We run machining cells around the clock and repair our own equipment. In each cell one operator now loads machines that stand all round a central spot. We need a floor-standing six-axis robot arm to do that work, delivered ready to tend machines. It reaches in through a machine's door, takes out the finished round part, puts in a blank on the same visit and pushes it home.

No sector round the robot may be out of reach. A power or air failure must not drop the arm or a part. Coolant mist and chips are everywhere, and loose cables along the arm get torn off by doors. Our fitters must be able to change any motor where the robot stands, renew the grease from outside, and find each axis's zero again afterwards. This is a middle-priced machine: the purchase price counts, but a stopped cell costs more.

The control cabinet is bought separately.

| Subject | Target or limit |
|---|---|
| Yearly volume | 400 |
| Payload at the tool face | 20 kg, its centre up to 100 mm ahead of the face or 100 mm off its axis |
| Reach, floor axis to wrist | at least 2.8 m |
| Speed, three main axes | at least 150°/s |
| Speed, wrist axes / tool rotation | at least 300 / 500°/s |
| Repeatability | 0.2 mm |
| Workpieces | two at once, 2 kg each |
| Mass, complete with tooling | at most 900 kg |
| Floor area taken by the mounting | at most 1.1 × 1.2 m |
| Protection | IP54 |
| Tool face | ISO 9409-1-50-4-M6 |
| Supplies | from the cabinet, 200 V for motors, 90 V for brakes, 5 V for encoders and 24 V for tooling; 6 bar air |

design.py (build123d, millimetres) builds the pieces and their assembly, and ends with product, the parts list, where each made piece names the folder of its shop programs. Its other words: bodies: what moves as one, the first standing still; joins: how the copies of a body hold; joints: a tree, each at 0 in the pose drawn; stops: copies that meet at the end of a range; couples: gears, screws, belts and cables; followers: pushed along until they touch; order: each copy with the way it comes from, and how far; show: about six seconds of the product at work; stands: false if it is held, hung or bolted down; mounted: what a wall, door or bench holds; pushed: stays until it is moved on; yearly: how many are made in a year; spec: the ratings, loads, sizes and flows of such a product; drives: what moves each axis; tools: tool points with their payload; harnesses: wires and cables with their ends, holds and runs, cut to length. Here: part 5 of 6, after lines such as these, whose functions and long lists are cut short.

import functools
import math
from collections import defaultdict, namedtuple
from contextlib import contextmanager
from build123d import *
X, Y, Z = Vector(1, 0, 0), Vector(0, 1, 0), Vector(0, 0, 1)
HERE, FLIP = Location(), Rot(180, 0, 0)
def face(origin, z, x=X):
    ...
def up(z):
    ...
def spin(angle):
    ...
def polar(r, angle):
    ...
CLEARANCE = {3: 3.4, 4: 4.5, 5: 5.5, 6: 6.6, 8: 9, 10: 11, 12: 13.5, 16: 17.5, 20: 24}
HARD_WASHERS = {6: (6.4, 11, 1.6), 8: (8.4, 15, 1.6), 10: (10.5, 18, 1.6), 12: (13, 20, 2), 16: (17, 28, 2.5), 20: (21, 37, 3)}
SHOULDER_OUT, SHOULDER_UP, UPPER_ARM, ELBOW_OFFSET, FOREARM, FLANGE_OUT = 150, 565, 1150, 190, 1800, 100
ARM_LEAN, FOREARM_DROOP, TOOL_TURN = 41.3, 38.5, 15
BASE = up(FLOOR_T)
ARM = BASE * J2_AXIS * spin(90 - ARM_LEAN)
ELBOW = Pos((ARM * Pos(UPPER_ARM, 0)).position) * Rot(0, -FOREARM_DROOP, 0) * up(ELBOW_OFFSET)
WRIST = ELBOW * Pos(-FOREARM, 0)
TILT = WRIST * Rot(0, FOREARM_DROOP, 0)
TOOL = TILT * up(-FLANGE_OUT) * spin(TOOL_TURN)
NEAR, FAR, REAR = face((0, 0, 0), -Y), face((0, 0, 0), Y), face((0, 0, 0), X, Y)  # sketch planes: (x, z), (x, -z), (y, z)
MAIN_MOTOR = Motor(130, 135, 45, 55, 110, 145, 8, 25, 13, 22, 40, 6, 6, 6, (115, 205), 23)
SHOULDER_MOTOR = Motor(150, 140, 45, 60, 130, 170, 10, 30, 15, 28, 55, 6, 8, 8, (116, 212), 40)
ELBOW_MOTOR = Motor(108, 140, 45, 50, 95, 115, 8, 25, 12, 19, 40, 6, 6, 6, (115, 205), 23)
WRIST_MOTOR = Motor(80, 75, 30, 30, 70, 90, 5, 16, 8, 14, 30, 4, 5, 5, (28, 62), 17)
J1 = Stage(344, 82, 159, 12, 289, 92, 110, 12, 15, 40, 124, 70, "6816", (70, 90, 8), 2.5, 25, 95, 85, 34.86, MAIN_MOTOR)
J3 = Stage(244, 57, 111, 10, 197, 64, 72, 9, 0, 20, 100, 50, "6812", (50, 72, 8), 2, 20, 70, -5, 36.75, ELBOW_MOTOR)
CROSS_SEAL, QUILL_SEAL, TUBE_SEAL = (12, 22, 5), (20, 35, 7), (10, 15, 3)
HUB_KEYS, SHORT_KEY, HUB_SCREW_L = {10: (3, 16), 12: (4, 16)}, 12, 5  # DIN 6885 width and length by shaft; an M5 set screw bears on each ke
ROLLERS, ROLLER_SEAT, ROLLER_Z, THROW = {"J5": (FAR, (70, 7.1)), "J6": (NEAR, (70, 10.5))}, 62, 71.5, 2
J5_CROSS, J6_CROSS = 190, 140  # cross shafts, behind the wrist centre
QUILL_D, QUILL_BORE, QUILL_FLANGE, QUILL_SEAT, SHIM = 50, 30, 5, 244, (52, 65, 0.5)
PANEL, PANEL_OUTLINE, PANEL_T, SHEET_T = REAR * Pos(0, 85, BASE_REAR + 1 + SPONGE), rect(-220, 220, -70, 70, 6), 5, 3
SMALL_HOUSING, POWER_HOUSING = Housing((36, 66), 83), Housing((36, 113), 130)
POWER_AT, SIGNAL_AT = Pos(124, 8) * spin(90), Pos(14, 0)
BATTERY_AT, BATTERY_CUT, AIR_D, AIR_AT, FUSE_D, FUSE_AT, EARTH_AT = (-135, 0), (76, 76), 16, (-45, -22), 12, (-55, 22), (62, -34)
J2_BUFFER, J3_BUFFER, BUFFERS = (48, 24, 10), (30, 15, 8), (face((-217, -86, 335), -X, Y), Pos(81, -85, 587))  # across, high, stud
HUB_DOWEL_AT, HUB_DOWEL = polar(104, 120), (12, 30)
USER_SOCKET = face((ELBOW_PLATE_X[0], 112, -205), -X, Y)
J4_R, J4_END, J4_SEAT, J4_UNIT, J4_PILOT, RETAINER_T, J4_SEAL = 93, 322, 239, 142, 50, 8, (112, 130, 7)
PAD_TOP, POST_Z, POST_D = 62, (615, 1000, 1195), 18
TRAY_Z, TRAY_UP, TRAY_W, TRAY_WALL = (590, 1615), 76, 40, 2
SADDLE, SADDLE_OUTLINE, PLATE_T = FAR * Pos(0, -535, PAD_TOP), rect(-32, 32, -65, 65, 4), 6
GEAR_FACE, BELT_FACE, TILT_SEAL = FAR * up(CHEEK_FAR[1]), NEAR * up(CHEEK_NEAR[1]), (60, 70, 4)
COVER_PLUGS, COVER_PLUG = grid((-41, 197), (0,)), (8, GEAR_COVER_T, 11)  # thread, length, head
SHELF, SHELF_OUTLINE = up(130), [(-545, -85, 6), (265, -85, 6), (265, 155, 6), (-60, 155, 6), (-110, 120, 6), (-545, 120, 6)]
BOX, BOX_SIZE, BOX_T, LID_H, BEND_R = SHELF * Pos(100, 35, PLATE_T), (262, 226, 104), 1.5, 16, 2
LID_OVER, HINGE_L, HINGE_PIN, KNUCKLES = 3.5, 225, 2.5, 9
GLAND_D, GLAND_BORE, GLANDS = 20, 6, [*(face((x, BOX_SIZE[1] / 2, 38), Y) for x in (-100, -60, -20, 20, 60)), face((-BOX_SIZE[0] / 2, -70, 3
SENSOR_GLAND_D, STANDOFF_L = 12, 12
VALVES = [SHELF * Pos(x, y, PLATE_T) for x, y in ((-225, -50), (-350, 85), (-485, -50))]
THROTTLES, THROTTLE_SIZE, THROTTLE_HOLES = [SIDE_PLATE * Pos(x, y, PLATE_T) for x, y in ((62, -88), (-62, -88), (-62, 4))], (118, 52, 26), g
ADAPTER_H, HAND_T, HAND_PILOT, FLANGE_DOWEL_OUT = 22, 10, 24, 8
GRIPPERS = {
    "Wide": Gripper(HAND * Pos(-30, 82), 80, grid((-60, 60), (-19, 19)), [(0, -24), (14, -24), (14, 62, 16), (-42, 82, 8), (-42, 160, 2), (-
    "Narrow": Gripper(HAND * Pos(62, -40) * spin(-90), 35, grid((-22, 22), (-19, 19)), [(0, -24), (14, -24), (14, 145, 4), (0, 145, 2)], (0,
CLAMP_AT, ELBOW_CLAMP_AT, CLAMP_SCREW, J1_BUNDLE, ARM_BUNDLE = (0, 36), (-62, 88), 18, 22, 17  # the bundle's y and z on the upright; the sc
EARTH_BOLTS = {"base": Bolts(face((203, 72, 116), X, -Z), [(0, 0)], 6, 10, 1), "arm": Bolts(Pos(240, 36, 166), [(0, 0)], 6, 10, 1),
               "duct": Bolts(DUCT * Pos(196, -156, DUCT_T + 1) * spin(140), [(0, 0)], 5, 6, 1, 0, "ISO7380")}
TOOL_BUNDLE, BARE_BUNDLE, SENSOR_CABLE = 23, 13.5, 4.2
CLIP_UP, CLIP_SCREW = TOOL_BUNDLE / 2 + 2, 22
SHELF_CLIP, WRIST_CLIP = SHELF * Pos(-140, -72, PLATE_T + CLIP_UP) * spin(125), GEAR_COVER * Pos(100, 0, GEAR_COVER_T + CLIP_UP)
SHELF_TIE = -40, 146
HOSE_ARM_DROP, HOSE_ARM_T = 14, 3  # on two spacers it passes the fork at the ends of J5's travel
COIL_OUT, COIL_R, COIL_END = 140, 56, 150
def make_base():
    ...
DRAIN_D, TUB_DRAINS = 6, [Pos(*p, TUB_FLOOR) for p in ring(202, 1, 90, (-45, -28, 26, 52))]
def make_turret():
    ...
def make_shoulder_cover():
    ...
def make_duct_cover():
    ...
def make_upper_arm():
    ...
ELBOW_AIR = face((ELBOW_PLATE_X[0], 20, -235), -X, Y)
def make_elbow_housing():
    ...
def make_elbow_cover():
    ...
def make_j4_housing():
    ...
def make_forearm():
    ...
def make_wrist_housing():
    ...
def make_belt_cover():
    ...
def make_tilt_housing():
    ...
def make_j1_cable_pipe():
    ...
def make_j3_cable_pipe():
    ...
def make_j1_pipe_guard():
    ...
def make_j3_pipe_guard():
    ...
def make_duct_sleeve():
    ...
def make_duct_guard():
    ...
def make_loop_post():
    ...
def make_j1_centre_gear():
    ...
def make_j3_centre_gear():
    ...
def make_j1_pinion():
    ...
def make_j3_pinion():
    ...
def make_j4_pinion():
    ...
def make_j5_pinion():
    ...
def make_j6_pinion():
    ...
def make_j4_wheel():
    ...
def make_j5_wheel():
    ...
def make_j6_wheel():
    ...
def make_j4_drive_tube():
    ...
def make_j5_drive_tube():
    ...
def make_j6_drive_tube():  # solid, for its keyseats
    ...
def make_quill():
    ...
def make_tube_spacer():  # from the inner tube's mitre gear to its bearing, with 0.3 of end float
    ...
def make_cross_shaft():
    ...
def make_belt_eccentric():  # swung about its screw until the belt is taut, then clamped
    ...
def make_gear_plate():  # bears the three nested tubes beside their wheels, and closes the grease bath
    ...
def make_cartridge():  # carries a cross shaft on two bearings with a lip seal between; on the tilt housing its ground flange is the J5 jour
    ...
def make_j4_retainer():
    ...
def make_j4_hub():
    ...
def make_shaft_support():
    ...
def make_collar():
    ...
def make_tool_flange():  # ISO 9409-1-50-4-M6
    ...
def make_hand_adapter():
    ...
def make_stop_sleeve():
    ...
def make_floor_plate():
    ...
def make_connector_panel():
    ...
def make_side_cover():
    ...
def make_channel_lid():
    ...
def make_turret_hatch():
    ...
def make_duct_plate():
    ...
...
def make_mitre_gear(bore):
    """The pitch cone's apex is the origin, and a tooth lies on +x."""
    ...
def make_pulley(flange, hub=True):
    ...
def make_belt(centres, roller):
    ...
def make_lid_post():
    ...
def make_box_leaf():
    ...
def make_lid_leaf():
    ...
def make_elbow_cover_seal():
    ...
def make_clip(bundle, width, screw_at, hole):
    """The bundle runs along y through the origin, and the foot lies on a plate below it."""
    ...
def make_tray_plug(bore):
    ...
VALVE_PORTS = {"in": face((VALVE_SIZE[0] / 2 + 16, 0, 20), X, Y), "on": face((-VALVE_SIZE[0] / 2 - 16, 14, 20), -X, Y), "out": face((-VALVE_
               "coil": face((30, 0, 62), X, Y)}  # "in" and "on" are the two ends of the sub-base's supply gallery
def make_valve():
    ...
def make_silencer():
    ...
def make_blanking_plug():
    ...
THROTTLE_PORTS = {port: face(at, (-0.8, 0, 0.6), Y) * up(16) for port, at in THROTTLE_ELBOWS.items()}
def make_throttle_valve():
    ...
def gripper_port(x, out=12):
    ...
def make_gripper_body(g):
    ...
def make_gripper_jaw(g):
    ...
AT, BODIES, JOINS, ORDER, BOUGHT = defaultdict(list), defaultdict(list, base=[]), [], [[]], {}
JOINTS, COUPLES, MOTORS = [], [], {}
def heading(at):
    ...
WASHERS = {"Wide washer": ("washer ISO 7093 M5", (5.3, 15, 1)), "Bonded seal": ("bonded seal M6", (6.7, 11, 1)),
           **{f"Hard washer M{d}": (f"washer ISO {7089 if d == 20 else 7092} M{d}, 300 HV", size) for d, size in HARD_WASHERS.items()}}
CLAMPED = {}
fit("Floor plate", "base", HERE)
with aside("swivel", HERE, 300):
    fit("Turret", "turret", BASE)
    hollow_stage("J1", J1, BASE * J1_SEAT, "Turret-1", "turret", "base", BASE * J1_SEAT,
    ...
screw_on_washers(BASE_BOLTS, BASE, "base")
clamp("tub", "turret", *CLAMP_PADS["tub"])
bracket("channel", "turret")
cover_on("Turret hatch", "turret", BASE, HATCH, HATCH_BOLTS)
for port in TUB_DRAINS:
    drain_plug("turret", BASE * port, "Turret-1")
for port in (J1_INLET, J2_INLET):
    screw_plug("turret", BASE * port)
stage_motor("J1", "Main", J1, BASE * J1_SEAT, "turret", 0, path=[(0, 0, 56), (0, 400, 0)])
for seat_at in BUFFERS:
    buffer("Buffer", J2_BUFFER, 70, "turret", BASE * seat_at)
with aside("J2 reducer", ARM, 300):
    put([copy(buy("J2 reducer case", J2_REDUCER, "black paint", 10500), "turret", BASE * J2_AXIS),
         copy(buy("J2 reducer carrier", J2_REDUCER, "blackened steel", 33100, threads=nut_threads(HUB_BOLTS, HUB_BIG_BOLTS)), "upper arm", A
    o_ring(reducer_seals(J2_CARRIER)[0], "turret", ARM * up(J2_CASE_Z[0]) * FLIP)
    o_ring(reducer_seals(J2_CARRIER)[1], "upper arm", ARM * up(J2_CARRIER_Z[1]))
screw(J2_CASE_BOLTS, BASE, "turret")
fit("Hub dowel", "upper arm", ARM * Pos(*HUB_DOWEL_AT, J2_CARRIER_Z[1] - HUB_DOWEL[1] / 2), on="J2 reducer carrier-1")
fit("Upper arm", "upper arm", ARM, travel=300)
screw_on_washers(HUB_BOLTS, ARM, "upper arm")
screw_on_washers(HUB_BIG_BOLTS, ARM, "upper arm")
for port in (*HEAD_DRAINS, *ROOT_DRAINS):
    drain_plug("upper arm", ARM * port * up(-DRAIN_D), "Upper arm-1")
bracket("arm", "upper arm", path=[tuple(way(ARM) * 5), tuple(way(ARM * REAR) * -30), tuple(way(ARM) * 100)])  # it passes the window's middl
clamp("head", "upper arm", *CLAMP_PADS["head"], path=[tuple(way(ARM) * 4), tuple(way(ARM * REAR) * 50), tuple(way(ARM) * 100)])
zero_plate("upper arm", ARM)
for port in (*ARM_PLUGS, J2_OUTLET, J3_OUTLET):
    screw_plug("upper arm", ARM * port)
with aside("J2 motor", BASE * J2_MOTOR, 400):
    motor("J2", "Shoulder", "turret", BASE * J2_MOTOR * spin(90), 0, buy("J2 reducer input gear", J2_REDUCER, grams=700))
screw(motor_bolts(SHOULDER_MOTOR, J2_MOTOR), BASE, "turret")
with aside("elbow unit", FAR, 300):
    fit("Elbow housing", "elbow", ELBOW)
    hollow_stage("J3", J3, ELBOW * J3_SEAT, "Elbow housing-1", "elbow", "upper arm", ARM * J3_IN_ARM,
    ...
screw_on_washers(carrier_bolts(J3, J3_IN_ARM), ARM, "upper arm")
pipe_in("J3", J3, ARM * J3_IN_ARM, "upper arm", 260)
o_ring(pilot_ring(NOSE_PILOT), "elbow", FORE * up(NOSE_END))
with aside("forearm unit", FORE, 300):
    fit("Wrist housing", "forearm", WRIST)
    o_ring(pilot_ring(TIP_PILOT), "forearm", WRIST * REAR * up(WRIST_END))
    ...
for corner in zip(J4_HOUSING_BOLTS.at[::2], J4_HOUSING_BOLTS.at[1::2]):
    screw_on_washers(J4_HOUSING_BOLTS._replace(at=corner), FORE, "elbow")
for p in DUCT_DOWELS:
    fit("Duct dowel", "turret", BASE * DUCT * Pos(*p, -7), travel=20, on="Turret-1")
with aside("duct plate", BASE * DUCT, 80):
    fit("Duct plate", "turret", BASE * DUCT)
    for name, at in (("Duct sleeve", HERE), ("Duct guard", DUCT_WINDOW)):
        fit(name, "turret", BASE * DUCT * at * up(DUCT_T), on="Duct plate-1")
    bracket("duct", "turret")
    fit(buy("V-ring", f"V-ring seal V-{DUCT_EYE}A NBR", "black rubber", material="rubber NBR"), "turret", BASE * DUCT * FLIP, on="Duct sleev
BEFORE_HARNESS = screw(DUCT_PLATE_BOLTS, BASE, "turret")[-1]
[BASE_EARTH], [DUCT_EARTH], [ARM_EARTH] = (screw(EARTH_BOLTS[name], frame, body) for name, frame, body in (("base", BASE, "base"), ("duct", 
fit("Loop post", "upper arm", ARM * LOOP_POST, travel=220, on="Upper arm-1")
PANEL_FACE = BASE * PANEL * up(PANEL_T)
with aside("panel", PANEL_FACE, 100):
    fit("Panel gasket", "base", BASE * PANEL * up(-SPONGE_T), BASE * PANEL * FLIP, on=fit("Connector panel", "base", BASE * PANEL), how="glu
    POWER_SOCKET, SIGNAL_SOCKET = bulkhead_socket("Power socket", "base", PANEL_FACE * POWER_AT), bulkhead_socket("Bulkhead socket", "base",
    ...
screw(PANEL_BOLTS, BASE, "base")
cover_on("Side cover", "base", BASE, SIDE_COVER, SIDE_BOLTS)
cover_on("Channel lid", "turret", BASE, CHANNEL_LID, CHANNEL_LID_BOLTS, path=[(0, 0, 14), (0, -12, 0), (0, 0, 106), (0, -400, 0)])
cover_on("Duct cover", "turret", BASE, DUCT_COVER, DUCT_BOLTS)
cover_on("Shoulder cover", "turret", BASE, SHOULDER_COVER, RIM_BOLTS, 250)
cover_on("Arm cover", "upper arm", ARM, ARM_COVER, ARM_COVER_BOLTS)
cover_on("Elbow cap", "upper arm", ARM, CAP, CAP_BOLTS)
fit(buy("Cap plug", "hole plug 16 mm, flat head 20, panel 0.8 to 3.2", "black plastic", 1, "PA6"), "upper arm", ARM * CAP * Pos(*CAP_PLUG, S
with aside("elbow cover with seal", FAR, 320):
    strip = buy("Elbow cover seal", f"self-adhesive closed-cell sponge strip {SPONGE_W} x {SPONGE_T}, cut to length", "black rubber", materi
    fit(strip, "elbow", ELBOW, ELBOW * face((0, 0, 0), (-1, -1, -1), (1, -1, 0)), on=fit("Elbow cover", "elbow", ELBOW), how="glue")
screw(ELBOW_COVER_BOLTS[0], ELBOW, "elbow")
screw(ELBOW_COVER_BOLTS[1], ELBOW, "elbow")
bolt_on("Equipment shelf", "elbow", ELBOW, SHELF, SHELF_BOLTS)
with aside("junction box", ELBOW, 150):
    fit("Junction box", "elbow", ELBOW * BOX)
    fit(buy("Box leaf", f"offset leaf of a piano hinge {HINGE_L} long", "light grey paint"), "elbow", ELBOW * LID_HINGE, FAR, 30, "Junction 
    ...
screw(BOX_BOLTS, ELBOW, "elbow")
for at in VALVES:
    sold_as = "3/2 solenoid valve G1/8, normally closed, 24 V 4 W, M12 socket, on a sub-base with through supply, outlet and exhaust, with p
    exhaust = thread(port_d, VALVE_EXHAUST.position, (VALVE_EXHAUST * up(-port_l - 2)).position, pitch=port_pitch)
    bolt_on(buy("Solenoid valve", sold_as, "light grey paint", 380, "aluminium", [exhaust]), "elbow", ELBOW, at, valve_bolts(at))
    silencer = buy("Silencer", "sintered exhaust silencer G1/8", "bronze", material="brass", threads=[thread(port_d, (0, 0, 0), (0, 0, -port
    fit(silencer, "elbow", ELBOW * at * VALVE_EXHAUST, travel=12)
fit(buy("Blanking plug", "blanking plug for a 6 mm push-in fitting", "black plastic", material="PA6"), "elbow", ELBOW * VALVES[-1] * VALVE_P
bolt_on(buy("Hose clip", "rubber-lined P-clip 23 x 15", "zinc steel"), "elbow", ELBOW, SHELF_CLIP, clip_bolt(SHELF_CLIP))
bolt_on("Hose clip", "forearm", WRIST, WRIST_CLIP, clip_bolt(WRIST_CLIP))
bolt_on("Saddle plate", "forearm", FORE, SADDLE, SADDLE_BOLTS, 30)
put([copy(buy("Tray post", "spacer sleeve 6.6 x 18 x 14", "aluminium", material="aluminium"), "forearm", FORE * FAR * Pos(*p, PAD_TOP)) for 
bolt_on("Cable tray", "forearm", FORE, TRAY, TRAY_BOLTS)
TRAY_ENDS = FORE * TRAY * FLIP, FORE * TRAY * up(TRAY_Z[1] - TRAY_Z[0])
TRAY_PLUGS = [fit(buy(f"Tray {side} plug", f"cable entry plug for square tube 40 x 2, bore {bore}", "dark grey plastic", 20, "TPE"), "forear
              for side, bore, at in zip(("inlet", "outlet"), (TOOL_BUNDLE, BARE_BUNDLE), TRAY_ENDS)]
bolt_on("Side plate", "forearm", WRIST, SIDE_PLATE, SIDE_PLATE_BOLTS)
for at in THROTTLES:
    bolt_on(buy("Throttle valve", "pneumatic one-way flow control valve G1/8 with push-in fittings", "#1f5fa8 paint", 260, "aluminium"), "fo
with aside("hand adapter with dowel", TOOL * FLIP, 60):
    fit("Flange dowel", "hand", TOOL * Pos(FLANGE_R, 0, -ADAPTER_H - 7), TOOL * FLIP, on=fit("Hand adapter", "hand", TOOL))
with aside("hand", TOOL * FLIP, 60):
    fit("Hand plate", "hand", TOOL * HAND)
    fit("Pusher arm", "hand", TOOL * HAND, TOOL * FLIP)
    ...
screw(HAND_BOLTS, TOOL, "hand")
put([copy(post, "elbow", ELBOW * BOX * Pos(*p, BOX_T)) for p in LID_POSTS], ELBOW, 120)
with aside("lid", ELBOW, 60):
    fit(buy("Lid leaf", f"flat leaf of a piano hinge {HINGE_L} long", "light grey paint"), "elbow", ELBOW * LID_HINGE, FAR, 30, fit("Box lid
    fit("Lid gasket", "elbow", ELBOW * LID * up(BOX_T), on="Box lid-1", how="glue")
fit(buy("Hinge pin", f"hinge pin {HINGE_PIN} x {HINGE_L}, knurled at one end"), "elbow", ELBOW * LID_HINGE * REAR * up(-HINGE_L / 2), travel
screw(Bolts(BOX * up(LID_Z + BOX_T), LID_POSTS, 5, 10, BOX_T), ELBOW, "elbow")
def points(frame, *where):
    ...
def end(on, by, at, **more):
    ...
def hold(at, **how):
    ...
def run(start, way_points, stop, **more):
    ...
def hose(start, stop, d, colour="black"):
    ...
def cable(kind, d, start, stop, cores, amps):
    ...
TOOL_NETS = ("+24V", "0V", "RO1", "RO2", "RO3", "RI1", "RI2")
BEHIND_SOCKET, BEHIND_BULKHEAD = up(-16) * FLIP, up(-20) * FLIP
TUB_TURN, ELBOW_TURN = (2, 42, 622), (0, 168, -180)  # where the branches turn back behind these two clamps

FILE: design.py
J2_LOOP = [(*polar(r, a), z) for r, a, z in ((25, -10, 319), (22, 45, 305), (23, 90, 280), (25, 135, 248), (33, 175, 210), (35, 210, 170), (31, 250, 148), (31, 290, 140))]  # round the post, from the duct down
ARM_HARNESS = {
    "name": "Arm", "after": BEFORE_HARNESS,
    "ends": {"power": end("Connector panel-1", "heavy-duty 35", PANEL_FACE * POWER_AT * BEHIND_SOCKET, drawn=POWER_SOCKET, amps=40, mm2=10),
             "signal": end("Connector panel-1", "heavy-duty 42", PANEL_FACE * SIGNAL_AT * BEHIND_SOCKET, drawn=SIGNAL_SOCKET, amps=10, mm2=2.5, keyed="housing size"),
             "user": end("Elbow housing-1", "heavy-duty 42", ELBOW * USER_SOCKET * BEHIND_SOCKET, drawn=ELBOW_SOCKET, amps=10, mm2=2.5, fitted_in_place=True),
             "earth": end(EARTH_STUD, "ring M6", BASE * PANEL * Pos(*EARTH_AT, -5.2) * face((0, 0, 0), Y, -Z)),
             "earth splice": {"by": "splice", **hold(BASE * face((250, 30, 50), X, Y))},
             "battery": end("Battery box-1", "spade 4.8", BATTERY * up(-50) * FLIP, pitch=20),
             "fuse": end("Fuse holder-1", "spade 2.8", PANEL_FACE * Pos(*FUSE_AT, -30) * FLIP, pitch=6),
             "base earth": end(BASE_EARTH, "ring M6", BASE * EARTH_BOLTS["base"].seat * face((0, 0, -1), X, Z)),
             "arm earth": end(ARM_EARTH, "ring M6", ARM * EARTH_BOLTS["arm"].seat * face((0, 0, -1), X, Z)),
             "duct earth": end(DUCT_EARTH, "ring M5", BASE * EARTH_BOLTS["duct"].seat * face((0, 0, -1), X, Z)),
             "air in": end(AIR_PORT, "fitting", PANEL_FACE * Pos(*AIR_AT) * BEHIND_BULKHEAD),
             "air out": end(ELBOW_AIR_PORT, "fitting", ELBOW * ELBOW_AIR * BEHIND_BULKHEAD)},
    "holds": {name: hold(at, by=made) for name, (made, at) in CLAMPED.items()},
    "runs": [run("power", points(BASE, (262, 112, 90), (240, 40, 88)), "base", cover="ties"), run("signal", points(BASE, (262, 10, 85), (232, -8, 88)), "base"),
             run("earth", points(BASE, (290, 100, 50), (255, 70, 68)), "base"), run("earth splice", [], "base"),
             run("battery", points(BASE, (235, -110, 85), (222, -30, 88)), "base"), run("air in", [], "base"),
             run("fuse", [], "base"), run("base earth", points(BASE, (205, 66, 72), (228, 25, 72)), "base"), run("arm", points(ARM, (290, 10, 195), (300, 32, 175)), "arm earth"),
             run("base", points(BASE, (110, -3, 70), (45, 0, 60), (4, 0, 95), (0, 0, 200), (0, 0, 298), (0, 20, 440)), "tub"),
             run("tub", points(BASE, TUB_TURN, (25, 78, 606), (55, 82, 565), (88, 52, 505), (90, 45, 420), (78, 15, 352), (75, -50, 340)), "channel", cover="sleeve"),
             run("channel", points(BASE, (76, -240, 333), (72, -290, 338), (45, -316, 365)), "duct", cover="sleeve"), run("duct", points(BASE, (-12, -315, 430), (-8, -298, 448), (15, -287, 436)), "duct earth"),
             run("duct", points(ARM, (10, -160, 319), (32, -75, 322), *J2_LOOP, (60, -8, 141), (125, 20, 166), (190, 10, 197)), "arm"),
             run("arm", [], "head", cover="sleeve"),
             run("head", [*points(ARM, (1100, 7, 241), (1138, 2, 232), (UPPER_ARM, 0, 185)), *points(ELBOW, (0, -100, -190), (0, -30, -190), (0, 60, -190))], "elbow"),
             run("tub", points(BASE, TUB_TURN, (30, 85, 600), (95, 95, 555), (165, 100, 490), (190, 125, 430)), "J1 power", cover="ties"),
             run("tub", points(BASE, TUB_TURN, (30, 85, 600), (100, 105, 555), (150, 125, 520)), "J1 encoder", cover="ties"),
             run("tub", points(BASE, TUB_TURN, (-15, 85, 608), (-45, 75, 520), (-75, 75, 400), (-100, 115, 345), (-140, 155, 345)), "J2 power", cover="ties"),
             run("tub", points(BASE, TUB_TURN, (-15, 88, 610), (-45, 150, 575), (-66, 225, 480), (-100, 250, 415), (-140, 257, 420)), "J2 encoder", cover="ties"),
             run("elbow", points(ELBOW, ELBOW_TURN, (8, 185, -140), (30, 165, -70), (75, 125, -20), (90, 92, -25)), "J3 power", cover="ties"),
             run("elbow", points(ELBOW, ELBOW_TURN, (8, 188, -140), (28, 190, -75), (60, 182, -45), (88, 177, -60)), "J3 encoder", cover="ties"),
             run("elbow", points(ELBOW, ELBOW_TURN, (-8, 184, -135), (-22, 184, -75), (-36, 184, -35)), "J4 power", cover="ties"), run("elbow", points(ELBOW, ELBOW_TURN, (2, 190, -135), (0, 195, -45)), "J4 encoder", cover="ties"),
             run("elbow", points(ELBOW, ELBOW_TURN, (10, 180, -135), (18, 150, -50), (10, 135, 25), (-32, 115, 60)), "J5 power", cover="ties"),
             run("elbow", points(ELBOW, ELBOW_TURN, (10, 180, -135), (25, 150, -50), (22, 135, 20), (0, 115, 58)), "J5 encoder", cover="ties"),
             run("elbow", points(ELBOW, ELBOW_TURN, (-12, 176, -148), (-28, 140, -128), (-40, 60, -150), (-44, 15, -175), (-43, -8, -160)), "J6 power", cover="ties"),
             run("elbow", points(ELBOW, ELBOW_TURN, (-12, 176, -148), (-20, 140, -128), (-18, 60, -140), (-12, 15, -160), (-8, -8, -150)), "J6 encoder", cover="ties"),
             run("elbow", points(ELBOW, (-2, 165, -198), (-5, 170, -228), (-10, 135, -242), (-30, 114, -218)), "user"), run("elbow", points(ELBOW, (0, 168, -200), (-6, 174, -235), (-15, 130, -250), (-20, 60, -242), (-35, 25, -235)), "air out")],
    "wires": [["PE", "power.34", "earth.1", "6 mm2 flex green-yellow"], ["PE", "power.35", "earth splice.1", "10 mm2 flex green-yellow"],
              ["PE", "earth splice.1", "base earth.1", "6 mm2 flex green-yellow"], *(["PE", "earth splice.1", f"{name} earth.1", "2.5 mm2 PTFE flex 600 V green-yellow"] for name in ("duct", "arm")),
              ["+6V cells", "battery.1", "fuse.1", "AWG20 flex orange", 0.001]],
    "cables": [hose("air in", "air out", 6), cable("7x0.25 ETFE robot cable", 3.6, "signal", "user", [(net, 25 + k, 1 + k) for k, net in enumerate(TOOL_NETS)], 0.7)]}
backup = "fuse.2", "battery.2"
for k, (axis, (m, at, (stator, _, encoder, _))) in enumerate(sorted(MOTORS.items())):
    size, amps, plug = {MAIN_MOTOR: (4, 16, "M23 6"), SHOULDER_MOTOR: (10, 35, "M40 6"), ELBOW_MOTOR: (4, 16, "M23 6"), WRIST_MOTOR: (0.75, 4.8, "M17 6")}[m]
    power, signal = f"{axis} power", f"{axis} encoder"
    ARM_HARNESS["ends"].update({power: end(stator, plug, at * socket_at(m, 0), keyed="axis tag and branch length"),
                                signal: end(encoder if m.sockets[1] > m.stator else stator, "M12 8", at * socket_at(m, 1), keyed="axis tag and branch length")})
    leads = [("U", size, "brown", amps), ("V", size, "black", amps), ("W", size, "grey", amps), ("PE", size, "green-yellow", 0), ("BK+", 0.5, "red", 0.4), ("BK-", 0.5, "blue", 0.4)]
    sources = [*(f"power.{3 * k + pin}" for pin in (1, 2, 3)), "earth splice.1", *(f"power.{21 + 2 * k + pin}" for pin in (1, 2))]
    ARM_HARNESS["wires"] += [[net if net == "PE" else f"{axis} {net}", source, f"{power}.{pin}", f"{mm2} mm2 PTFE flex 600 V {colour}", load]
                             for pin, (source, (net, mm2, colour, load)) in enumerate(zip(sources, leads), 1)]
    ARM_HARNESS["wires"] += [[net, source, f"{signal}.{pin}", f"AWG24 flex {colour}", 0.001] for net, source, pin, colour in zip(("+6V", "0V battery"), backup, (5, 6), ("orange", "white"))]
    ARM_HARNESS["cables"].append(cable("4x0.25 screened ETFE robot cable", 3.6, "signal", signal, [(f"{axis} {net}", 4 * k + pin, pin) for pin, net in enumerate(("+5V", "0V", "SD+", "SD-"), 1)], 0.3))
    backup = f"{signal}.5", f"{signal}.6"

GLAND_HOLDS = [hold(ELBOW * BOX * at * up(7), by=gland) for at, gland in zip(GLANDS, BOX_GLANDS)]
terminal = lambda ref, out=FAR: {"board": "Terminal board-1", "ref": ref, "out": heading(ELBOW * out)}
valve = lambda k, port: end(f"Solenoid valve-{k}", "M12 4" if port == "coil" else "fitting", ELBOW * VALVES[k - 1] * VALVE_PORTS[port])
throttle = lambda k, port: end(f"Throttle valve-{k}", "fitting", WRIST * THROTTLES[k - 1] * THROTTLE_PORTS[port])
LAST_FITTED = "Lid post-1"

BOX_FEED = {
    "name": "Box feed", "after": LAST_FITTED,
    "ends": {"plug": end(ELBOW_SOCKET, "heavy-duty 42", ELBOW * USER_SOCKET * up(29) * spin(90), amps=10, mm2=2.5), "supply": terminal("J1"), "io": terminal("J2")},
    "holds": {"gland 4": GLAND_HOLDS[3], "gland 5": GLAND_HOLDS[4], "edge": hold(ELBOW * SHELF * Pos(*SHELF_TIE) * Pos(0, 16, PLATE_T / 2) * REAR, tie="Equipment shelf-1")},
    "runs": [run("plug", points(ELBOW, (-235, 125, -215), (-255, 175, -165), (-180, 190, -70), (-130, 180, 40), (-105, 168, 115)), "edge"),
             *(run("edge", points(ELBOW, (15, 172, 128), (x - 45, 215, 135), (x - 8, 222, 165)), gland) for x, gland in ((120, "gland 4"), (160, "gland 5"))),
             run("gland 4", [], "supply"), run("gland 5", [], "io")],
    "cables": [cable("grey 2x0.75 cable", 6, "plug", "supply", [(net, k, k) for k, net in enumerate(TOOL_NETS[:2], 1)], 0.7),
               cable("grey 5x0.34 cable", 6, "plug", "io", [(net, k + 2, k) for k, net in enumerate(TOOL_NETS[2:], 1)], 0.2)]}

LEAD_WAYS = [[(-30, 222, 165), (-85, 170, 190), (-80, 40, 215), (-105, -40, 205)], [(10, 232, 150), (-80, 215, 130), (-170, 130, 175), (-235, 88, 198)],
             [(45, 236, 145), (-70, 228, 110), (-200, 130, 215), (-300, 20, 262), (-365, -42, 215)]]
VALVE_LEADS = [{"name": f"Valve lead {k}", "after": LAST_FITTED, "ends": {f"output {k}": terminal(f"J{k + 2}"), f"coil {k}": {**valve(k, "coil"), "keyed": "numbered tag"}}, "holds": {f"gland {k}": GLAND_HOLDS[k - 1]},
                "runs": [run(f"output {k}", [], f"gland {k}"), run(f"gland {k}", points(ELBOW, *lead), f"coil {k}")],
                "cables": [cable("yellow 2x0.5 cable", 6, f"output {k}", f"coil {k}", [(f"RO{k}", 1, 4), ("0V", 2, 3)], 0.17)]} for k, lead in enumerate(LEAD_WAYS, 1)]


def air_line(k, source, *runs, **more):
    return {"name": f"Air line {k}", "after": LAST_FITTED, "ends": {f"feed {k}": source, f"inlet {k}": valve(k, "in")}, "runs": list(runs), "cables": [hose(f"feed {k}", f"inlet {k}", 6, "yellow")], **more}


AIR_LINES = [air_line(1, end(ELBOW_AIR_PORT, "fitting", ELBOW * ELBOW_AIR * up(24)), run("feed 1", points(ELBOW, (-175, 18, -233), (-235, -20, -195), (-265, -75, -120)), "taped"),
                      run("taped", points(ELBOW, (-215, -97, 70), (-195, -92, 135), (-160, -85, 185), (-125, -62, 190), (-140, -50, 165)), "inlet 1"),
                      holds={"taped": hold(ELBOW * face((-240, -J4_R - 3, 0), (0.35, 0, 1), Y), by="tape", on="J4 housing-1")}),
             air_line(2, valve(1, "on"), run("feed 2", points(ELBOW, (-305, -10, 165), (-275, 50, 170)), "inlet 2")),
             air_line(3, valve(2, "on"), run("feed 3", points(ELBOW, (-430, 60, 165), (-405, -15, 170)), "inlet 3"))]

GRIPPER_PORTS = [end(f"{size} gripper body-1", "fitting", TOOL * g.at * gripper_port(x)) for size, g in GRIPPERS.items() for x in g.ports]
COIL_START = (0, -COIL_OUT, -102.5)
COIL = [(*polar(COIL_OUT + (COIL_R - COIL_OUT) * k / 15 + 25 * math.sin(math.pi * k / 15), (450 + TOOL_TURN + COIL_END) * k / 15 - 90), -101 - k) for k in range(1, 15)]
OUTLET_WAYS = [[(-305, -50, 170), (-300, 0, 185), (-240, 18, 170)], [(-430, 55, 175), (-410, 15, 190), (-300, 22, 175)], [(-565, -45, 160), (-550, 5, 160), (-400, 25, 150)]]
THROTTLE_IN_WAYS = [[(205, 110, 112), (300, 128, 112), (440, 124, 120)], [(205, 104, 120), (320, 120, 124)], [(205, 112, 85), (310, 124, 42)]]
THROTTLE_OUT_WAYS = [[(385, 116, 130), (300, 110, 138)], [(265, 108, 130)], [(260, 116, 50), (225, 112, 100)]]
HAND_WAYS = {"gripper 1": [(-75, -18, -40)], "gripper 2": [(-65, -22, -40)], "gripper 3": [(-68, -15, -25), (-55, -35, -55), (-15, -22, -63)], "sensors": [(-85, -12, -38)]}
TOOL_HARNESS = {
    "name": "Tool", "after": LAST_FITTED,
    "ends": {"inputs": terminal("J6", REAR * FLIP), "sensors": end("Wide gripper body-1", "lead", TOOL * GRIPPERS["Wide"].at * gripper_port(-68, 0)),
             **{f"{name} {k}": e for k in (1, 2, 3) for name, e in (("valve", valve(k, "out")), ("throttle in", throttle(k, "in")), ("throttle out", throttle(k, "out")), ("gripper", GRIPPER_PORTS[k - 1]))}},
    "holds": {"gland 6": GLAND_HOLDS[5], "shelf": hold(ELBOW * SHELF_CLIP * FAR, by="Hose clip-1"), "cover": hold(WRIST * WRIST_CLIP * FAR, by="Hose clip-2"),
              "tilt": hold(TILT * Pos(COIL_START) * spin(-15) * FAR, tie="Hose arm-1"), "hand": hold(TOOL * spin(COIL_END) * Pos(COIL_R, 0, 5.6 - ADAPTER_H) * FAR, tie="Hand plate-1"),
              "tray in": hold(TRAY_ENDS[0], by=TRAY_PLUGS[0]), "tray out": hold(TRAY_ENDS[1], by=TRAY_PLUGS[1]), "wrist": hold(WRIST * face((106, 97, 85), (-0.15, 0.15, -1)))},
    "runs": [run("inputs", [], "gland 6"), run("gland 6", [], "shelf"),
             *(run(f"valve {k}", points(ELBOW, *line, (-150, 22, 160), (-105, 0, 158), (-108, -42, 152)), "shelf") for k, line in enumerate(OUTLET_WAYS, 1)),
             run("shelf", points(ELBOW, (-200, -115, 135), (-290, -135, 50), (-380, -120, -12), (-460, -85, 30), (-525, -25, 88)), "tray in", cover="conduit 17"),
             run("tray in", [], "tray out", **{"in": "Cable tray-1"}), run("tray out", points(WRIST, (140, 12, 105), (125, 52, 122)), "wrist"),
             *(run("tray out", points(WRIST, (145, 18, 98), (150, 60, 110), *line), f"throttle in {k}") for k, line in enumerate(THROTTLE_IN_WAYS, 1)),
             *(run(f"throttle out {k}", points(WRIST, *line, (185, 95, 138), (128, 90, 125)), "wrist") for k, line in enumerate(THROTTLE_OUT_WAYS, 1)),
             run("wrist", [], "cover", cover="conduit 17"),
             run("cover", points(TILT, (140, 100, -15), (175, 30, -75), (170, -80, -95), (145, -200, -100), (75, -275, -100), (0, -275, -100), (-22, -205, -102)), "tilt", cover="conduit 17"),
             run("tilt", points(TILT, *COIL), "hand", cover="spiral"),
             *(run("hand", points(TOOL, *line), stop) for stop, line in HAND_WAYS.items())],
    "cables": [*(hose(f"{a} {k}", f"{b} {k}", *size) for k in (1, 2, 3) for a, b, *size in (("valve", "throttle in", 6, "brown"), ("throttle out", "gripper", 4, "black"))),
               cable("4x0.14 robot cable", SENSOR_CABLE, "inputs", "sensors", [(net, k, k) for k, net in enumerate(("+24VS", "RI1", "0V", "RI2"), 1)], 0.03)]}
HARNESSES = [ARM_HARNESS, BOX_FEED, *VALVE_LEADS, *AIR_LINES, TOOL_HARNESS]


def copies(name, part):
    return [at * part for at in AT[name]]


if __name__ == "__main__":
    assembly = Compound(children=[
        *copies("Floor plate", make_floor_plate()),  # Floor plate
        *copies("Turret", make_turret()),  # Turret
        *copies("J1 centre gear", make_j1_centre_gear()),  # J1 centre gear
        *copies("Stop dog", make_stop_dog()),  # Stop dog
        *copies("Base", make_base()),  # Base
        *copies("Cable bracket", make_cable_bracket()),  # Cable bracket
        *copies("Elbow bracket", make_elbow_bracket()),  # Elbow bracket
        *copies("Zero plate", make_zero_plate()),  # Zero plate
        *copies("Stop lever", make_stop_lever()),  # Stop lever
        *copies("Stop sleeve", make_stop_sleeve()),  # Stop sleeve
        *copies("J1 cable pipe", make_j1_cable_pipe()),  # J1 cable pipe
        *copies("J1 pipe guard", make_j1_pipe_guard()),  # J1 pipe guard
        *copies("Turret hatch", make_turret_hatch()),  # Turret hatch
        *copies("Turret hatch gasket", make_turret_hatch_gasket()),  # Turret hatch gasket
        *copies("J1 pinion", make_j1_pinion()),  # J1 pinion
        *copies("Upper arm", make_upper_arm()),  # Upper arm
        *copies("Elbow housing", make_elbow_housing()),  # Elbow housing
        *copies("J3 centre gear", make_j3_centre_gear()),  # J3 centre gear

        *copies("J4 pinion", make_j4_pinion()),  # J4 pinion
        *copies("J5 pinion", make_j5_pinion()),  # J5 pinion
        *copies("J6 pinion", make_j6_pinion()),  # J6 pinion
        *copies("J3 pinion", make_j3_pinion()),  # J3 pinion
        *copies("J3 cable pipe", make_j3_cable_pipe()),  # J3 cable pipe
        *copies("J3 pipe guard", make_j3_pipe_guard()),  # J3 pipe guard
        *copies("Wrist housing", make_wrist_housing()),  # Wrist housing
        *copies("J5 drive tube", make_j5_drive_tube()),  # J5 drive tube
        *copies("Quill", make_quill()),  # Quill
        *copies("J6 drive tube", make_j6_drive_tube()),  # J6 drive tube
        *copies("Tube spacer", make_tube_spacer()),  # Tube spacer
        *copies("Cartridge", make_cartridge()),  # Cartridge
        *copies("Cross shaft", make_cross_shaft()),  # Cross shaft
        *copies("Tilt housing", make_tilt_housing()),  # Tilt housing
        *copies("Hose arm", make_hose_arm()),  # Hose arm
        *copies("Tool flange", make_tool_flange()),  # Tool flange
        *copies("Belt eccentric", make_belt_eccentric()),  # Belt eccentric
        *copies("Gear cover gasket", make_gear_cover_gasket()),  # Gear cover gasket
        *copies("Gear cover", make_gear_cover()),  # Gear cover
        *copies("Belt cover gasket", make_belt_cover_gasket()),  # Belt cover gasket
        *copies("Belt cover", make_belt_cover()),  # Belt cover
        *copies("Collar", make_collar()),  # Collar
        *copies("Forearm", make_forearm()),  # Forearm
        *copies("Shaft support", make_shaft_support()),  # Shaft support
        *copies("J4 housing", make_j4_housing()),  # J4 housing
        *copies("J4 drive tube", make_j4_drive_tube()),  # J4 drive tube
        *copies("Gear plate", make_gear_plate()),  # Gear plate
        *copies("J4 wheel", make_j4_wheel()),  # J4 wheel
        *copies("J4 retainer", make_j4_retainer()),  # J4 retainer
        *copies("J4 hub", make_j4_hub()),  # J4 hub
        *copies("J5 wheel", make_j5_wheel()),  # J5 wheel
        *copies("J6 wheel", make_j6_wheel()),  # J6 wheel
        *copies("Duct plate", make_duct_plate()),  # Duct plate
        *copies("Duct guard", make_duct_guard()),  # Duct guard
        *copies("Duct sleeve", make_duct_sleeve()),  # Duct sleeve
        *copies("Loop post", make_loop_post()),  # Loop post
        *copies("Connector panel", make_connector_panel()),  # Connector panel
        *copies("Panel gasket", make_panel_gasket()),  # Panel gasket
        *copies("Side cover", make_side_cover()),  # Side cover
        *copies("Side cover gasket", make_side_cover_gasket()),  # Side cover gasket
        *copies("Channel lid", make_channel_lid()),  # Channel lid
        *copies("Channel lid gasket", make_channel_lid_gasket()),  # Channel lid gasket
        *copies("Duct cover", make_duct_cover()),  # Duct cover
        *copies("Duct cover gasket", make_duct_cover_gasket()),  # Duct cover gasket
        *copies("Shoulder cover", make_shoulder_cover()),  # Shoulder cover
        *copies("Shoulder cover gasket", make_shoulder_cover_gasket()),  # Shoulder cover gasket
        *copies("Arm cover", make_arm_cover()),  # Arm cover
        *copies("Arm cover gasket", make_arm_cover_gasket()),  # Arm cover gasket
        *copies("Elbow cap", make_elbow_cap()),  # Elbow cap
        *copies("Elbow cap gasket", make_elbow_cap_gasket()),  # Elbow cap gasket
        *copies("Elbow cover", make_elbow_cover()),  # Elbow cover
        *copies("Equipment shelf", make_equipment_shelf()),  # Equipment shelf
        *copies("Junction box", make_junction_box()),  # Junction box
        *copies("Terminal board", make_terminal_board()),  # Terminal board
        *copies("Saddle plate", make_saddle_plate()),  # Saddle plate
        *copies("Cable tray", make_cable_tray()),  # Cable tray
        *copies("Side plate", make_side_plate()),  # Side plate
        *copies("Hand adapter", make_hand_adapter()),  # Hand adapter
        *copies("Hand plate", make_hand_plate()),  # Hand plate
        *copies("Pusher arm", make_pusher_arm()),  # Pusher arm
        *copies("Narrow finger", make_narrow_finger()),  # Narrow finger
        *copies("Finger pad", make_finger_pad()),  # Finger pad
        *copies("Pad facing", make_pad_facing()),  # Pad facing
        *copies("Wide finger", make_wide_finger()),  # Wide finger
        *copies("Box lid", make_box_lid()),  # Box lid
        *copies("Lid gasket", make_lid_gasket()),  # Lid gasket
        *copies("J1 pipe seal", make_lip_seal(*J1.seal)),  # J1 pipe seal
        *copies("Bearing 6816 outer", make_bearing_ring("6816", True)),  # Bearing 6816 outer
        *copies("Bearing 6816 inner", make_bearing_ring("6816", False)),  # Bearing 6816 inner
        *copies("J1 reducer case", make_hollow_case(J1)),  # J1 reducer case
        *copies("J1 reducer carrier", make_hollow_carrier(J1)),  # J1 reducer carrier
        *copies("J1 reducer input", make_hollow_input(J1)),  # J1 reducer input
        *copies("Screw plug", make_plug(10, 8, 14)),  # Screw plug
        *copies("Cover plug", make_plug(*COVER_PLUG)),  # Cover plug
        *copies("Hard washer M20", make_ring(*HARD_WASHERS[20])),  # Hard washer M20
        *copies("Stop pivot", make_shoulder_screw()),  # Stop pivot
        *copies("Eye bolt", make_eye_bolt()),  # Eye bolt
        *copies("Hard washer M12", make_ring(*HARD_WASHERS[12])),  # Hard washer M12
        *copies("Drain plug", make_ring(0, DRAIN_D + 0.2, DRAIN_D)),  # Drain plug
        *copies("Main motor stator", make_motor_stator(MAIN_MOTOR)),  # Main motor stator
        *copies("Main motor brake", make_motor_brake(MAIN_MOTOR)),  # Main motor brake
        *copies("Main motor encoder", make_motor_encoder(MAIN_MOTOR)),  # Main motor encoder
        *copies("Main motor rotor", make_motor_rotor(MAIN_MOTOR)),  # Main motor rotor
        *copies("Main motor key", make_key(MAIN_MOTOR)),  # Main motor key
        *copies("Main end washer", make_ring(6.4, MAIN_MOTOR.shaft + 6, 3)),  # Main end washer
        *copies("Buffer", make_buffer(*J2_BUFFER)),  # Buffer
        *copies("J2 reducer case", make_j2_case()),  # J2 reducer case
        *copies("J2 reducer carrier", make_j2_carrier()),  # J2 reducer carrier
        *copies("Hub dowel", make_ring(0, *HUB_DOWEL)),  # Hub dowel
        *copies("Hard washer M16", make_ring(*HARD_WASHERS[16])),  # Hard washer M16
        *copies("Shoulder motor stator", make_motor_stator(SHOULDER_MOTOR)),  # Shoulder motor stator
        *copies("Shoulder motor brake", make_motor_brake(SHOULDER_MOTOR)),  # Shoulder motor brake
        *copies("Shoulder motor encoder", make_motor_encoder(SHOULDER_MOTOR)),  # Shoulder motor encoder
        *copies("Shoulder motor rotor", make_motor_rotor(SHOULDER_MOTOR)),  # Shoulder motor rotor
        *copies("Shoulder motor key", make_key(SHOULDER_MOTOR)),  # Shoulder motor key
        *copies("J2 reducer input gear", make_j2_input_gear()),  # J2 reducer input gear
        *copies("J3 pipe seal", make_lip_seal(*J3.seal)),  # J3 pipe seal
        *copies("Bearing 6812 outer", make_bearing_ring("6812", True)),  # Bearing 6812 outer
        *copies("Bearing 6812 inner", make_bearing_ring("6812", False)),  # Bearing 6812 inner
        *copies("J3 reducer case", make_hollow_case(J3)),  # J3 reducer case
        *copies("J3 reducer carrier", make_hollow_carrier(J3)),  # J3 reducer carrier
        *copies("J3 reducer input", make_hollow_input(J3)),  # J3 reducer input
        *copies("Elbow buffer", make_buffer(*J3_BUFFER)),  # Elbow buffer
        *copies("Bulkhead socket", make_bulkhead_socket(SMALL_HOUSING)),  # Bulkhead socket
        *copies("Air bulkhead", make_gland(AIR_D, 6, 20)),  # Air bulkhead
        *copies("Lock nut M16", make_nut(AIR_D, 19, 5)),  # Lock nut M16
        *copies("Wrist motor stator", make_motor_stator(WRIST_MOTOR)),  # Wrist motor stator
        *copies("Wrist motor brake", make_motor_brake(WRIST_MOTOR)),  # Wrist motor brake
        *copies("Wrist motor encoder", make_motor_encoder(WRIST_MOTOR)),  # Wrist motor encoder
        *copies("Wrist motor rotor", make_motor_rotor(WRIST_MOTOR)),  # Wrist motor rotor
        *copies("Wrist motor key", make_key(WRIST_MOTOR)),  # Wrist motor key
        *copies("Wrist end washer", make_ring(5.4, WRIST_MOTOR.shaft + 6, 3)),  # Wrist end washer
        *copies("Elbow motor stator", make_motor_stator(ELBOW_MOTOR)),  # Elbow motor stator
        *copies("Elbow motor brake", make_motor_brake(ELBOW_MOTOR)),  # Elbow motor brake
        *copies("Elbow motor encoder", make_motor_encoder(ELBOW_MOTOR)),  # Elbow motor encoder
        *copies("Elbow motor rotor", make_motor_rotor(ELBOW_MOTOR)),  # Elbow motor rotor
        *copies("Elbow motor key", make_key(ELBOW_MOTOR)),  # Elbow motor key
        *copies("Elbow end washer", make_ring(6.4, ELBOW_MOTOR.shaft + 6, 3)),  # Elbow end washer
        *copies("Quill shim", make_ring(*SHIM)),  # Quill shim
        *copies("Set collar", make_set_collar()),  # Set collar
        *copies("Set screw", make_set_screw(6, 6)),  # Set screw
        *copies("Bearing 6004 outer", make_bearing_ring("6004", True)),  # Bearing 6004 outer
        *copies("Bearing 6004 inner", make_bearing_ring("6004", False)),  # Bearing 6004 inner
        *copies("Quill seal", make_lip_seal(*QUILL_SEAL)),  # Quill seal
        *copies("Tube seal", make_lip_seal(*TUBE_SEAL)),  # Tube seal
        *copies("Cross shaft seal", make_lip_seal(*CROSS_SEAL)),  # Cross shaft seal
        *copies("Mitre gear 20", make_mitre_gear(20)),  # Mitre gear 20
        *copies("Hub screw", make_set_screw(5, HUB_SCREW_L)),  # Hub screw
        *copies("Bearing 6700 outer", make_bearing_ring("6700", True)),  # Bearing 6700 outer
        *copies("Bearing 6700 inner", make_bearing_ring("6700", False)),  # Bearing 6700 inner
        *copies("Hub key 3x16", make_hub_key(3, 16)),  # Hub key 3x16
        *copies("Mitre gear 10", make_mitre_gear(10)),  # Mitre gear 10
        *copies("Bearing 6900 outer", make_bearing_ring("6900", True)),  # Bearing 6900 outer
        *copies("Bearing 6900 inner", make_bearing_ring("6900", False)),  # Bearing 6900 inner
        *copies("Wide washer", make_ring(*WASHERS["Wide washer"][1])),  # Wide washer
        *copies("Sealing cap", make_sealing_cap()),  # Sealing cap
        *copies("Bearing 6001 outer", make_bearing_ring("6001", True)),  # Bearing 6001 outer
        *copies("Bearing 6001 inner", make_bearing_ring("6001", False)),  # Bearing 6001 inner
        *copies("Hub key 4x16", make_hub_key(4, 16)),  # Hub key 4x16
        *copies("Mitre gear 12", make_mitre_gear(12)),  # Mitre gear 12
        *copies("Flanged pulley", make_pulley(True)),  # Flanged pulley
        *copies("J6 reducer case", make_j6_unit("case")),  # J6 reducer case
        *copies("J6 reducer output", make_j6_unit("output")),  # J6 reducer output
        *copies("J6 reducer input", make_j6_unit("input")),  # J6 reducer input
        *copies("J6 reducer bearing outer", make_bearing_ring("6901", True)),  # J6 reducer bearing outer
        *copies("J6 reducer bearing inner", make_bearing_ring("6901", False)),  # J6 reducer bearing inner
        *copies("Output dowel", make_ring(0, 6, 12)),  # Output dowel
        *copies("J5 reducer case", make_j5_unit("case")),  # J5 reducer case
        *copies("J5 reducer output", make_j5_unit("output")),  # J5 reducer output
        *copies("J5 reducer input", make_j5_unit("input")),  # J5 reducer input
        *copies("J5 reducer bearing outer", make_bearing_ring("6901", True)),  # J5 reducer bearing outer
        *copies("J5 reducer bearing inner", make_bearing_ring("6901", False)),  # J5 reducer bearing inner
        *copies("Plain pulley", make_pulley(False)),  # Plain pulley
        *copies("Hubless pulley", make_pulley(False, False)),  # Hubless pulley
        *copies("Hub key 4x12", make_hub_key(4, SHORT_KEY)),  # Hub key 4x12
        *copies("Tilt seal", make_lip_seal(*TILT_SEAL)),  # Tilt seal
        *copies("J5 belt", make_belt(J5_CROSS, ROLLERS["J5"][1])),  # J5 belt
        *copies("Bearing 6201 outer", make_bearing_ring("6201", True)),  # Bearing 6201 outer
        *copies("Bearing 6201 inner", make_bearing_ring("6201", False)),  # Bearing 6201 inner
        *copies("J6 belt", make_belt(J6_CROSS, ROLLERS["J6"][1])),  # J6 belt
        *copies("Bonded seal", make_ring(*WASHERS["Bonded seal"][1])),  # Bonded seal
        *copies("Hard washer M6", make_ring(*HARD_WASHERS[6])),  # Hard washer M6
        *copies("J4 reducer case", make_j4_unit("case")),  # J4 reducer case
        *copies("J4 reducer output", make_j4_unit("output")),  # J4 reducer output
        *copies("J4 reducer input", make_j4_unit("input")),  # J4 reducer input
        *copies("Bearing 6006 outer", make_bearing_ring("6006", True)),  # Bearing 6006 outer
        *copies("Bearing 6006 inner", make_bearing_ring("6006", False)),  # Bearing 6006 inner
        *copies("Bearing 6904 outer", make_bearing_ring("6904", True)),  # Bearing 6904 outer
        *copies("Bearing 6904 inner", make_bearing_ring("6904", False)),  # Bearing 6904 inner
        *copies("Bearing 7020 outer", make_bearing_ring("7020", True)),  # Bearing 7020 outer
        *copies("Bearing 7020 inner", make_bearing_ring("7020", False)),  # Bearing 7020 inner
        *copies("J4 seal", make_lip_seal(*J4_SEAL)),  # J4 seal
        *copies("Hard washer M8", make_ring(*HARD_WASHERS[8])),  # Hard washer M8
        *copies("Bearing 6000 outer", make_bearing_ring("6000", True)),  # Bearing 6000 outer
        *copies("Bearing 6000 inner", make_bearing_ring("6000", False)),  # Bearing 6000 inner
        *copies("Hard washer M10", make_ring(*HARD_WASHERS[10])),  # Hard washer M10
        *copies("V-ring", make_v_ring()),  # V-ring
        *copies("Power socket", make_bulkhead_socket(POWER_HOUSING)),  # Power socket
        *copies("Fuse holder", make_fuse_holder()),  # Fuse holder
        *copies("Lock nut M12", make_nut(SENSOR_GLAND_D, 15, 5)),  # Lock nut M12
        *copies("Earth nut", make_nut(6, 10, 5.2)),  # Earth nut
        *copies("Battery box", make_battery_box()),  # Battery box
        *copies("Cell", make_ring(0, *CELL_SIZE)),  # Cell
        *copies("Battery cap", make_battery_cap()),  # Battery cap
        *copies("Cap plug", make_cap_plug()),  # Cap plug
        *copies("Elbow cover seal", make_elbow_cover_seal()),  # Elbow cover seal
        *copies("Box leaf", make_box_leaf()),  # Box leaf
        *copies("Board standoff", make_ring(3, 4.2, STANDOFF_L)),  # Board standoff
        *copies("Cable gland", make_gland(GLAND_D, GLAND_BORE, 10)),  # Cable gland
        *copies("Lock nut M20", make_nut(GLAND_D, 24, 5)),  # Lock nut M20
        *copies("Sensor gland", make_gland(SENSOR_GLAND_D, SENSOR_CABLE, 10)),  # Sensor gland
        *copies("Solenoid valve", make_valve()),  # Solenoid valve
        *copies("Silencer", make_silencer()),  # Silencer
        *copies("Blanking plug", make_blanking_plug()),  # Blanking plug
        *copies("Hose clip", make_clip(TOOL_BUNDLE, 15, CLIP_SCREW, CLEARANCE[4])),  # Hose clip
        *copies("Cable clamp 22", make_clip(J1_BUNDLE, 12, CLAMP_SCREW, CLEARANCE[5])),  # Cable clamp 22
        *copies("Cable clamp 17", make_clip(ARM_BUNDLE, 12, CLAMP_SCREW, CLEARANCE[5])),  # Cable clamp 17
        *copies("Clamp nut", make_nut(5, 8, 4.7)),  # Clamp nut
        *copies("Duct dowel", make_ring(0, 6, 12)),  # Duct dowel
        *copies("Tray post", make_ring(6.6, POST_D, TRAY_UP - PAD_TOP)),  # Tray post
        *copies("Hose arm spacer", make_ring(4.3, 8, HOSE_ARM_DROP)),  # Hose arm spacer
        *copies("Tray inlet plug", make_tray_plug(TOOL_BUNDLE)),  # Tray inlet plug
        *copies("Tray outlet plug", make_tray_plug(BARE_BUNDLE)),  # Tray outlet plug
        *copies("Throttle valve", make_throttle_valve()),  # Throttle valve
        *copies("Flange dowel", make_ring(0, 6, 16)),  # Flange dowel
        *copies("Narrow gripper body", make_gripper_body(GRIPPERS["Narrow"])),  # Narrow gripper body
        *copies("Narrow gripper jaw", make_gripper_jaw(GRIPPERS["Narrow"])),  # Narrow gripper jaw
        *copies("Wide gripper body", make_gripper_body(GRIPPERS["Wide"])),  # Wide gripper body
        *copies("Wide gripper jaw", make_gripper_jaw(GRIPPERS["Wide"])),  # Wide gripper jaw
        *copies("Lid post", make_lid_post()),  # Lid post
        *copies("Lid leaf", make_lid_leaf()),  # Lid leaf
        *copies("Hinge pin", make_ring(0, HINGE_PIN, HINGE_L)),  # Hinge pin
        *copies("O-ring 292x2", make_o_ring(292, 2)),  # O-ring 292x2
        *copies("O-ring 196x2", make_o_ring(196, 2)),  # O-ring 196x2
        *copies("O-ring 71x1.5", make_o_ring(71, 1.5)),  # O-ring 71x1.5
        *copies("O-ring 112x2", make_o_ring(112, 2)),  # O-ring 112x2
        *copies("O-ring 273x2", make_o_ring(273, 2)),  # O-ring 273x2
        *copies("O-ring 124x2", make_o_ring(124, 2)),  # O-ring 124x2
        *copies("O-ring 132x2", make_o_ring(132, 2)),  # O-ring 132x2
        *copies("O-ring 200x2", make_o_ring(200, 2)),  # O-ring 200x2
        *copies("O-ring 72x1.5", make_o_ring(72, 1.5)),  # O-ring 72x1.5
        *copies("O-ring 97x1.5", make_o_ring(97, 1.5)),  # O-ring 97x1.5
        *copies("O-ring 51x1.5", make_o_ring(51, 1.5)),  # O-ring 51x1.5
        *copies("O-ring 213x2", make_o_ring(213, 2)),  # O-ring 213x2
        *copies("O-ring 67x1.5", make_o_ring(67, 1.5)),  # O-ring 67x1.5
        *copies("O-ring 87x1.5", make_o_ring(87, 1.5)),  # O-ring 87x1.5
        *copies("O-ring 47.6x1.5", make_o_ring(47.6, 1.5)),  # O-ring 47.6x1.5
        *copies("O-ring 53x1.5", make_o_ring(53, 1.5)),  # O-ring 53x1.5
        *copies("O-ring 101x2", make_o_ring(101, 2)),  # O-ring 101x2
        *copies("O-ring 151x2", make_o_ring(151, 2)),  # O-ring 151x2
        *copies("Cap screw M6x20", make_screw("ISO4762", 6, 20)),  # Cap screw M6x20
        *copies("Cap screw M12x60", make_screw("ISO4762", 12, 60)),  # Cap screw M12x60
        *copies("Cap screw M12x30", make_screw("ISO4762", 12, 30)),  # Cap screw M12x30
        *copies("Cap screw M5x12", make_screw("ISO4762", 5, 12)),  # Cap screw M5x12
        *copies("Cap screw M5x10", make_screw("ISO4762", 5, 10)),  # Cap screw M5x10
        *copies("Cap screw M3x8", make_screw("ISO4762", 3, 8)),  # Cap screw M3x8
        *copies("Cap screw M6x14", make_screw("ISO4762", 6, 14)),  # Cap screw M6x14
        *copies("Cap screw M20x55", make_screw("ISO4762", 20, 55)),  # Cap screw M20x55
        *copies("Cap screw M5x16", make_screw("ISO4762", 5, 16)),  # Cap screw M5x16
        *copies("Cap screw M6x16", make_screw("ISO4762", 6, 16)),  # Cap screw M6x16
        *copies("Cap screw M8x25", make_screw("ISO4762", 8, 25)),  # Cap screw M8x25
        *copies("Cap screw M12x55", make_screw("ISO4762", 12, 55)),  # Cap screw M12x55
        *copies("Cap screw M12x45", make_screw("ISO4762", 12, 45)),  # Cap screw M12x45
        *copies("Cap screw M16x50", make_screw("ISO4762", 16, 50)),  # Cap screw M16x50
        *copies("Cap screw M10x30", make_screw("ISO4762", 10, 30)),  # Cap screw M10x30
        *copies("Cap screw M10x60", make_screw("ISO4762", 10, 60)),  # Cap screw M10x60
        *copies("Cap screw M4x12", make_screw("ISO4762", 4, 12)),  # Cap screw M4x12
        *copies("Cap screw M5x60", make_screw("ISO4762", 5, 60)),  # Cap screw M5x60
        *copies("Cap screw M5x35", make_screw("ISO4762", 5, 35)),  # Cap screw M5x35
        *copies("Button screw M5x10", make_screw("ISO7380", 5, 10)),  # Button screw M5x10
        *copies("Cap screw M4x22", make_screw("ISO4762", 4, 22)),  # Cap screw M4x22
        *copies("Cap screw M4x35", make_screw("ISO4762", 4, 35)),  # Cap screw M4x35
        *copies("Cap screw M4x50", make_screw("ISO4762", 4, 50)),  # Cap screw M4x50
        *copies("Cap screw M4x14", make_screw("ISO4762", 4, 14)),  # Cap screw M4x14
        *copies("Button screw M5x8", make_screw("ISO7380", 5, 8)),  # Button screw M5x8
        *copies("Button screw M5x30", make_screw("ISO7380", 5, 30)),  # Button screw M5x30
        *copies("Cap screw M5x30", make_screw("ISO4762", 5, 30)),  # Cap screw M5x30
        *copies("Cap screw M6x25", make_screw("ISO4762", 6, 25)),  # Cap screw M6x25
        *copies("Cap screw M6x35", make_screw("ISO4762", 6, 35)),  # Cap screw M6x35
        *copies("Cap screw M6x30", make_screw("ISO4762", 6, 30)),  # Cap screw M6x30
        *copies("Cap screw M5x20", make_screw("ISO4762", 5, 20)),  # Cap screw M5x20
        *copies("Cap screw M8x80", make_screw("ISO4762", 8, 80)),  # Cap screw M8x80
        *copies("Cap screw M8x40", make_screw("ISO4762", 8, 40)),  # Cap screw M8x40
        *copies("Cap screw M10x40", make_screw("ISO4762", 10, 40)),  # Cap screw M10x40
        *copies("Cap screw M5x8", make_screw("ISO4762", 5, 8)),  # Cap screw M5x8
        *copies("Cap screw M8x20", make_screw("ISO4762", 8, 20)),  # Cap screw M8x20
        *copies("Cap screw M6x10", make_screw("ISO4762", 6, 10)),  # Cap screw M6x10
        *copies("Button screw M5x6", make_screw("ISO7380", 5, 6)),  # Button screw M5x6
        *copies("Cap screw M4x10", make_screw("ISO4762", 4, 10)),  # Cap screw M4x10
        *copies("Cap screw M5x14", make_screw("ISO4762", 5, 14)),  # Cap screw M5x14
        *copies("Button screw M6x16", make_screw("ISO7380", 6, 16)),  # Button screw M6x16
        *copies("Button screw M6x8", make_screw("ISO7380", 6, 8)),  # Button screw M6x8
        *copies("Cap screw M4x45", make_screw("ISO4762", 4, 45)),  # Cap screw M4x45
        *copies("Cap screw M4x6", make_screw("ISO4762", 4, 6)),  # Cap screw M4x6
        *copies("Button screw M6x25", make_screw("ISO7380", 6, 25)),  # Button screw M6x25
        *copies("Button screw M8x25", make_screw("ISO7380", 8, 25)),  # Button screw M8x25
        *copies("Button screw M6x20", make_screw("ISO7380", 6, 20)),  # Button screw M6x20
        *copies("Cap screw M6x40", make_screw("ISO4762", 6, 40)),  # Cap screw M6x40
    ])

YELLOW, GREY, LIGHT_GREY = "#e3c414 paint", "#4b4e52 paint", "#a9adb0 paint"
IRON, CAST_ALU, GEAR_STEEL, MILD, ALU = "cast iron", "aluminium A356", "case-hardening steel 16MnCr5", "mild steel S235", "aluminium 6061-T6"
MADE = [(IRON, GREY, ["Base"]), (IRON, YELLOW, ["Turret"]),
        (CAST_ALU, YELLOW, ["Shoulder cover", "Duct cover", "Upper arm", "Elbow housing", "Elbow cover", "J4 housing", "Forearm", "Wrist housing", "Belt cover", "Tilt housing"]),
        (GEAR_STEEL, "bright steel", ["J1 centre gear", "J3 centre gear", "J1 pinion", "J3 pinion", "J4 pinion", "J5 pinion", "J6 pinion", "J4 wheel", "J5 wheel", "J6 wheel"]),
        ("steel C45", "bright steel", ["J1 cable pipe", "J3 cable pipe", "J4 drive tube", "J5 drive tube", "J6 drive tube", "Cross shaft", "Cartridge", "Tube spacer", "Belt eccentric"]),
        ("steel C45", "blackened steel", ["Tool flange", "Stop sleeve", "Stop lever", "Finger pad", "Hose arm"]), ("steel C45", YELLOW, ["J4 hub", "J4 retainer", "Stop dog"]),
        (MILD, "#6f4634 paint", ["Floor plate"]), (MILD, GREY, ["Connector panel", "Side cover"]), (MILD, "zinc steel", ["Cable bracket", "Elbow bracket", "Zero plate"]),
        (MILD, YELLOW, ["Channel lid", "Turret hatch", "Duct plate", "Arm cover", "Elbow cap"]), ("steel DC01", LIGHT_GREY, ["Junction box", "Box lid"]),
        (ALU, YELLOW, ["Gear cover"]), ("aluminium 6063-T6", "#7d8388 paint", ["Cable tray"]),
        (ALU, "aluminium", ["Collar", "Gear plate", "Shaft support", "Quill", "Equipment shelf", "Saddle plate", "Side plate", "Hand adapter", "Hand plate", "Wide finger", "Narrow finger", "Pusher arm"]),
        ("rubber NBR", "black rubber", ["Gear cover gasket", "Pad facing"]),
        ("foam", "black rubber", [f"{name} gasket" for name in ("Lid", "Panel", "Side cover", "Channel lid", "Turret hatch", "Duct cover", "Shoulder cover", "Arm cover", "Elbow cap", "Belt cover")]),
        ("acetal (POM)", "white plastic", ["J1 pipe guard", "J3 pipe guard", "Duct sleeve", "Duct guard", "Loop post"]), ("FR4", "green", ["Terminal board"])]
# At the joint: rated and peak N m, each the lesser of motor times gearing and the reducer's own rating; degrees a second.
RATINGS = {"J1": (1270, 4850, 175), "J2": (3110, 7840, 175), "J3": (1176, 2940, 180), "J4": (76, 216, 350), "J5": (44, 96, 360), "J6": (25, 56, 600)}
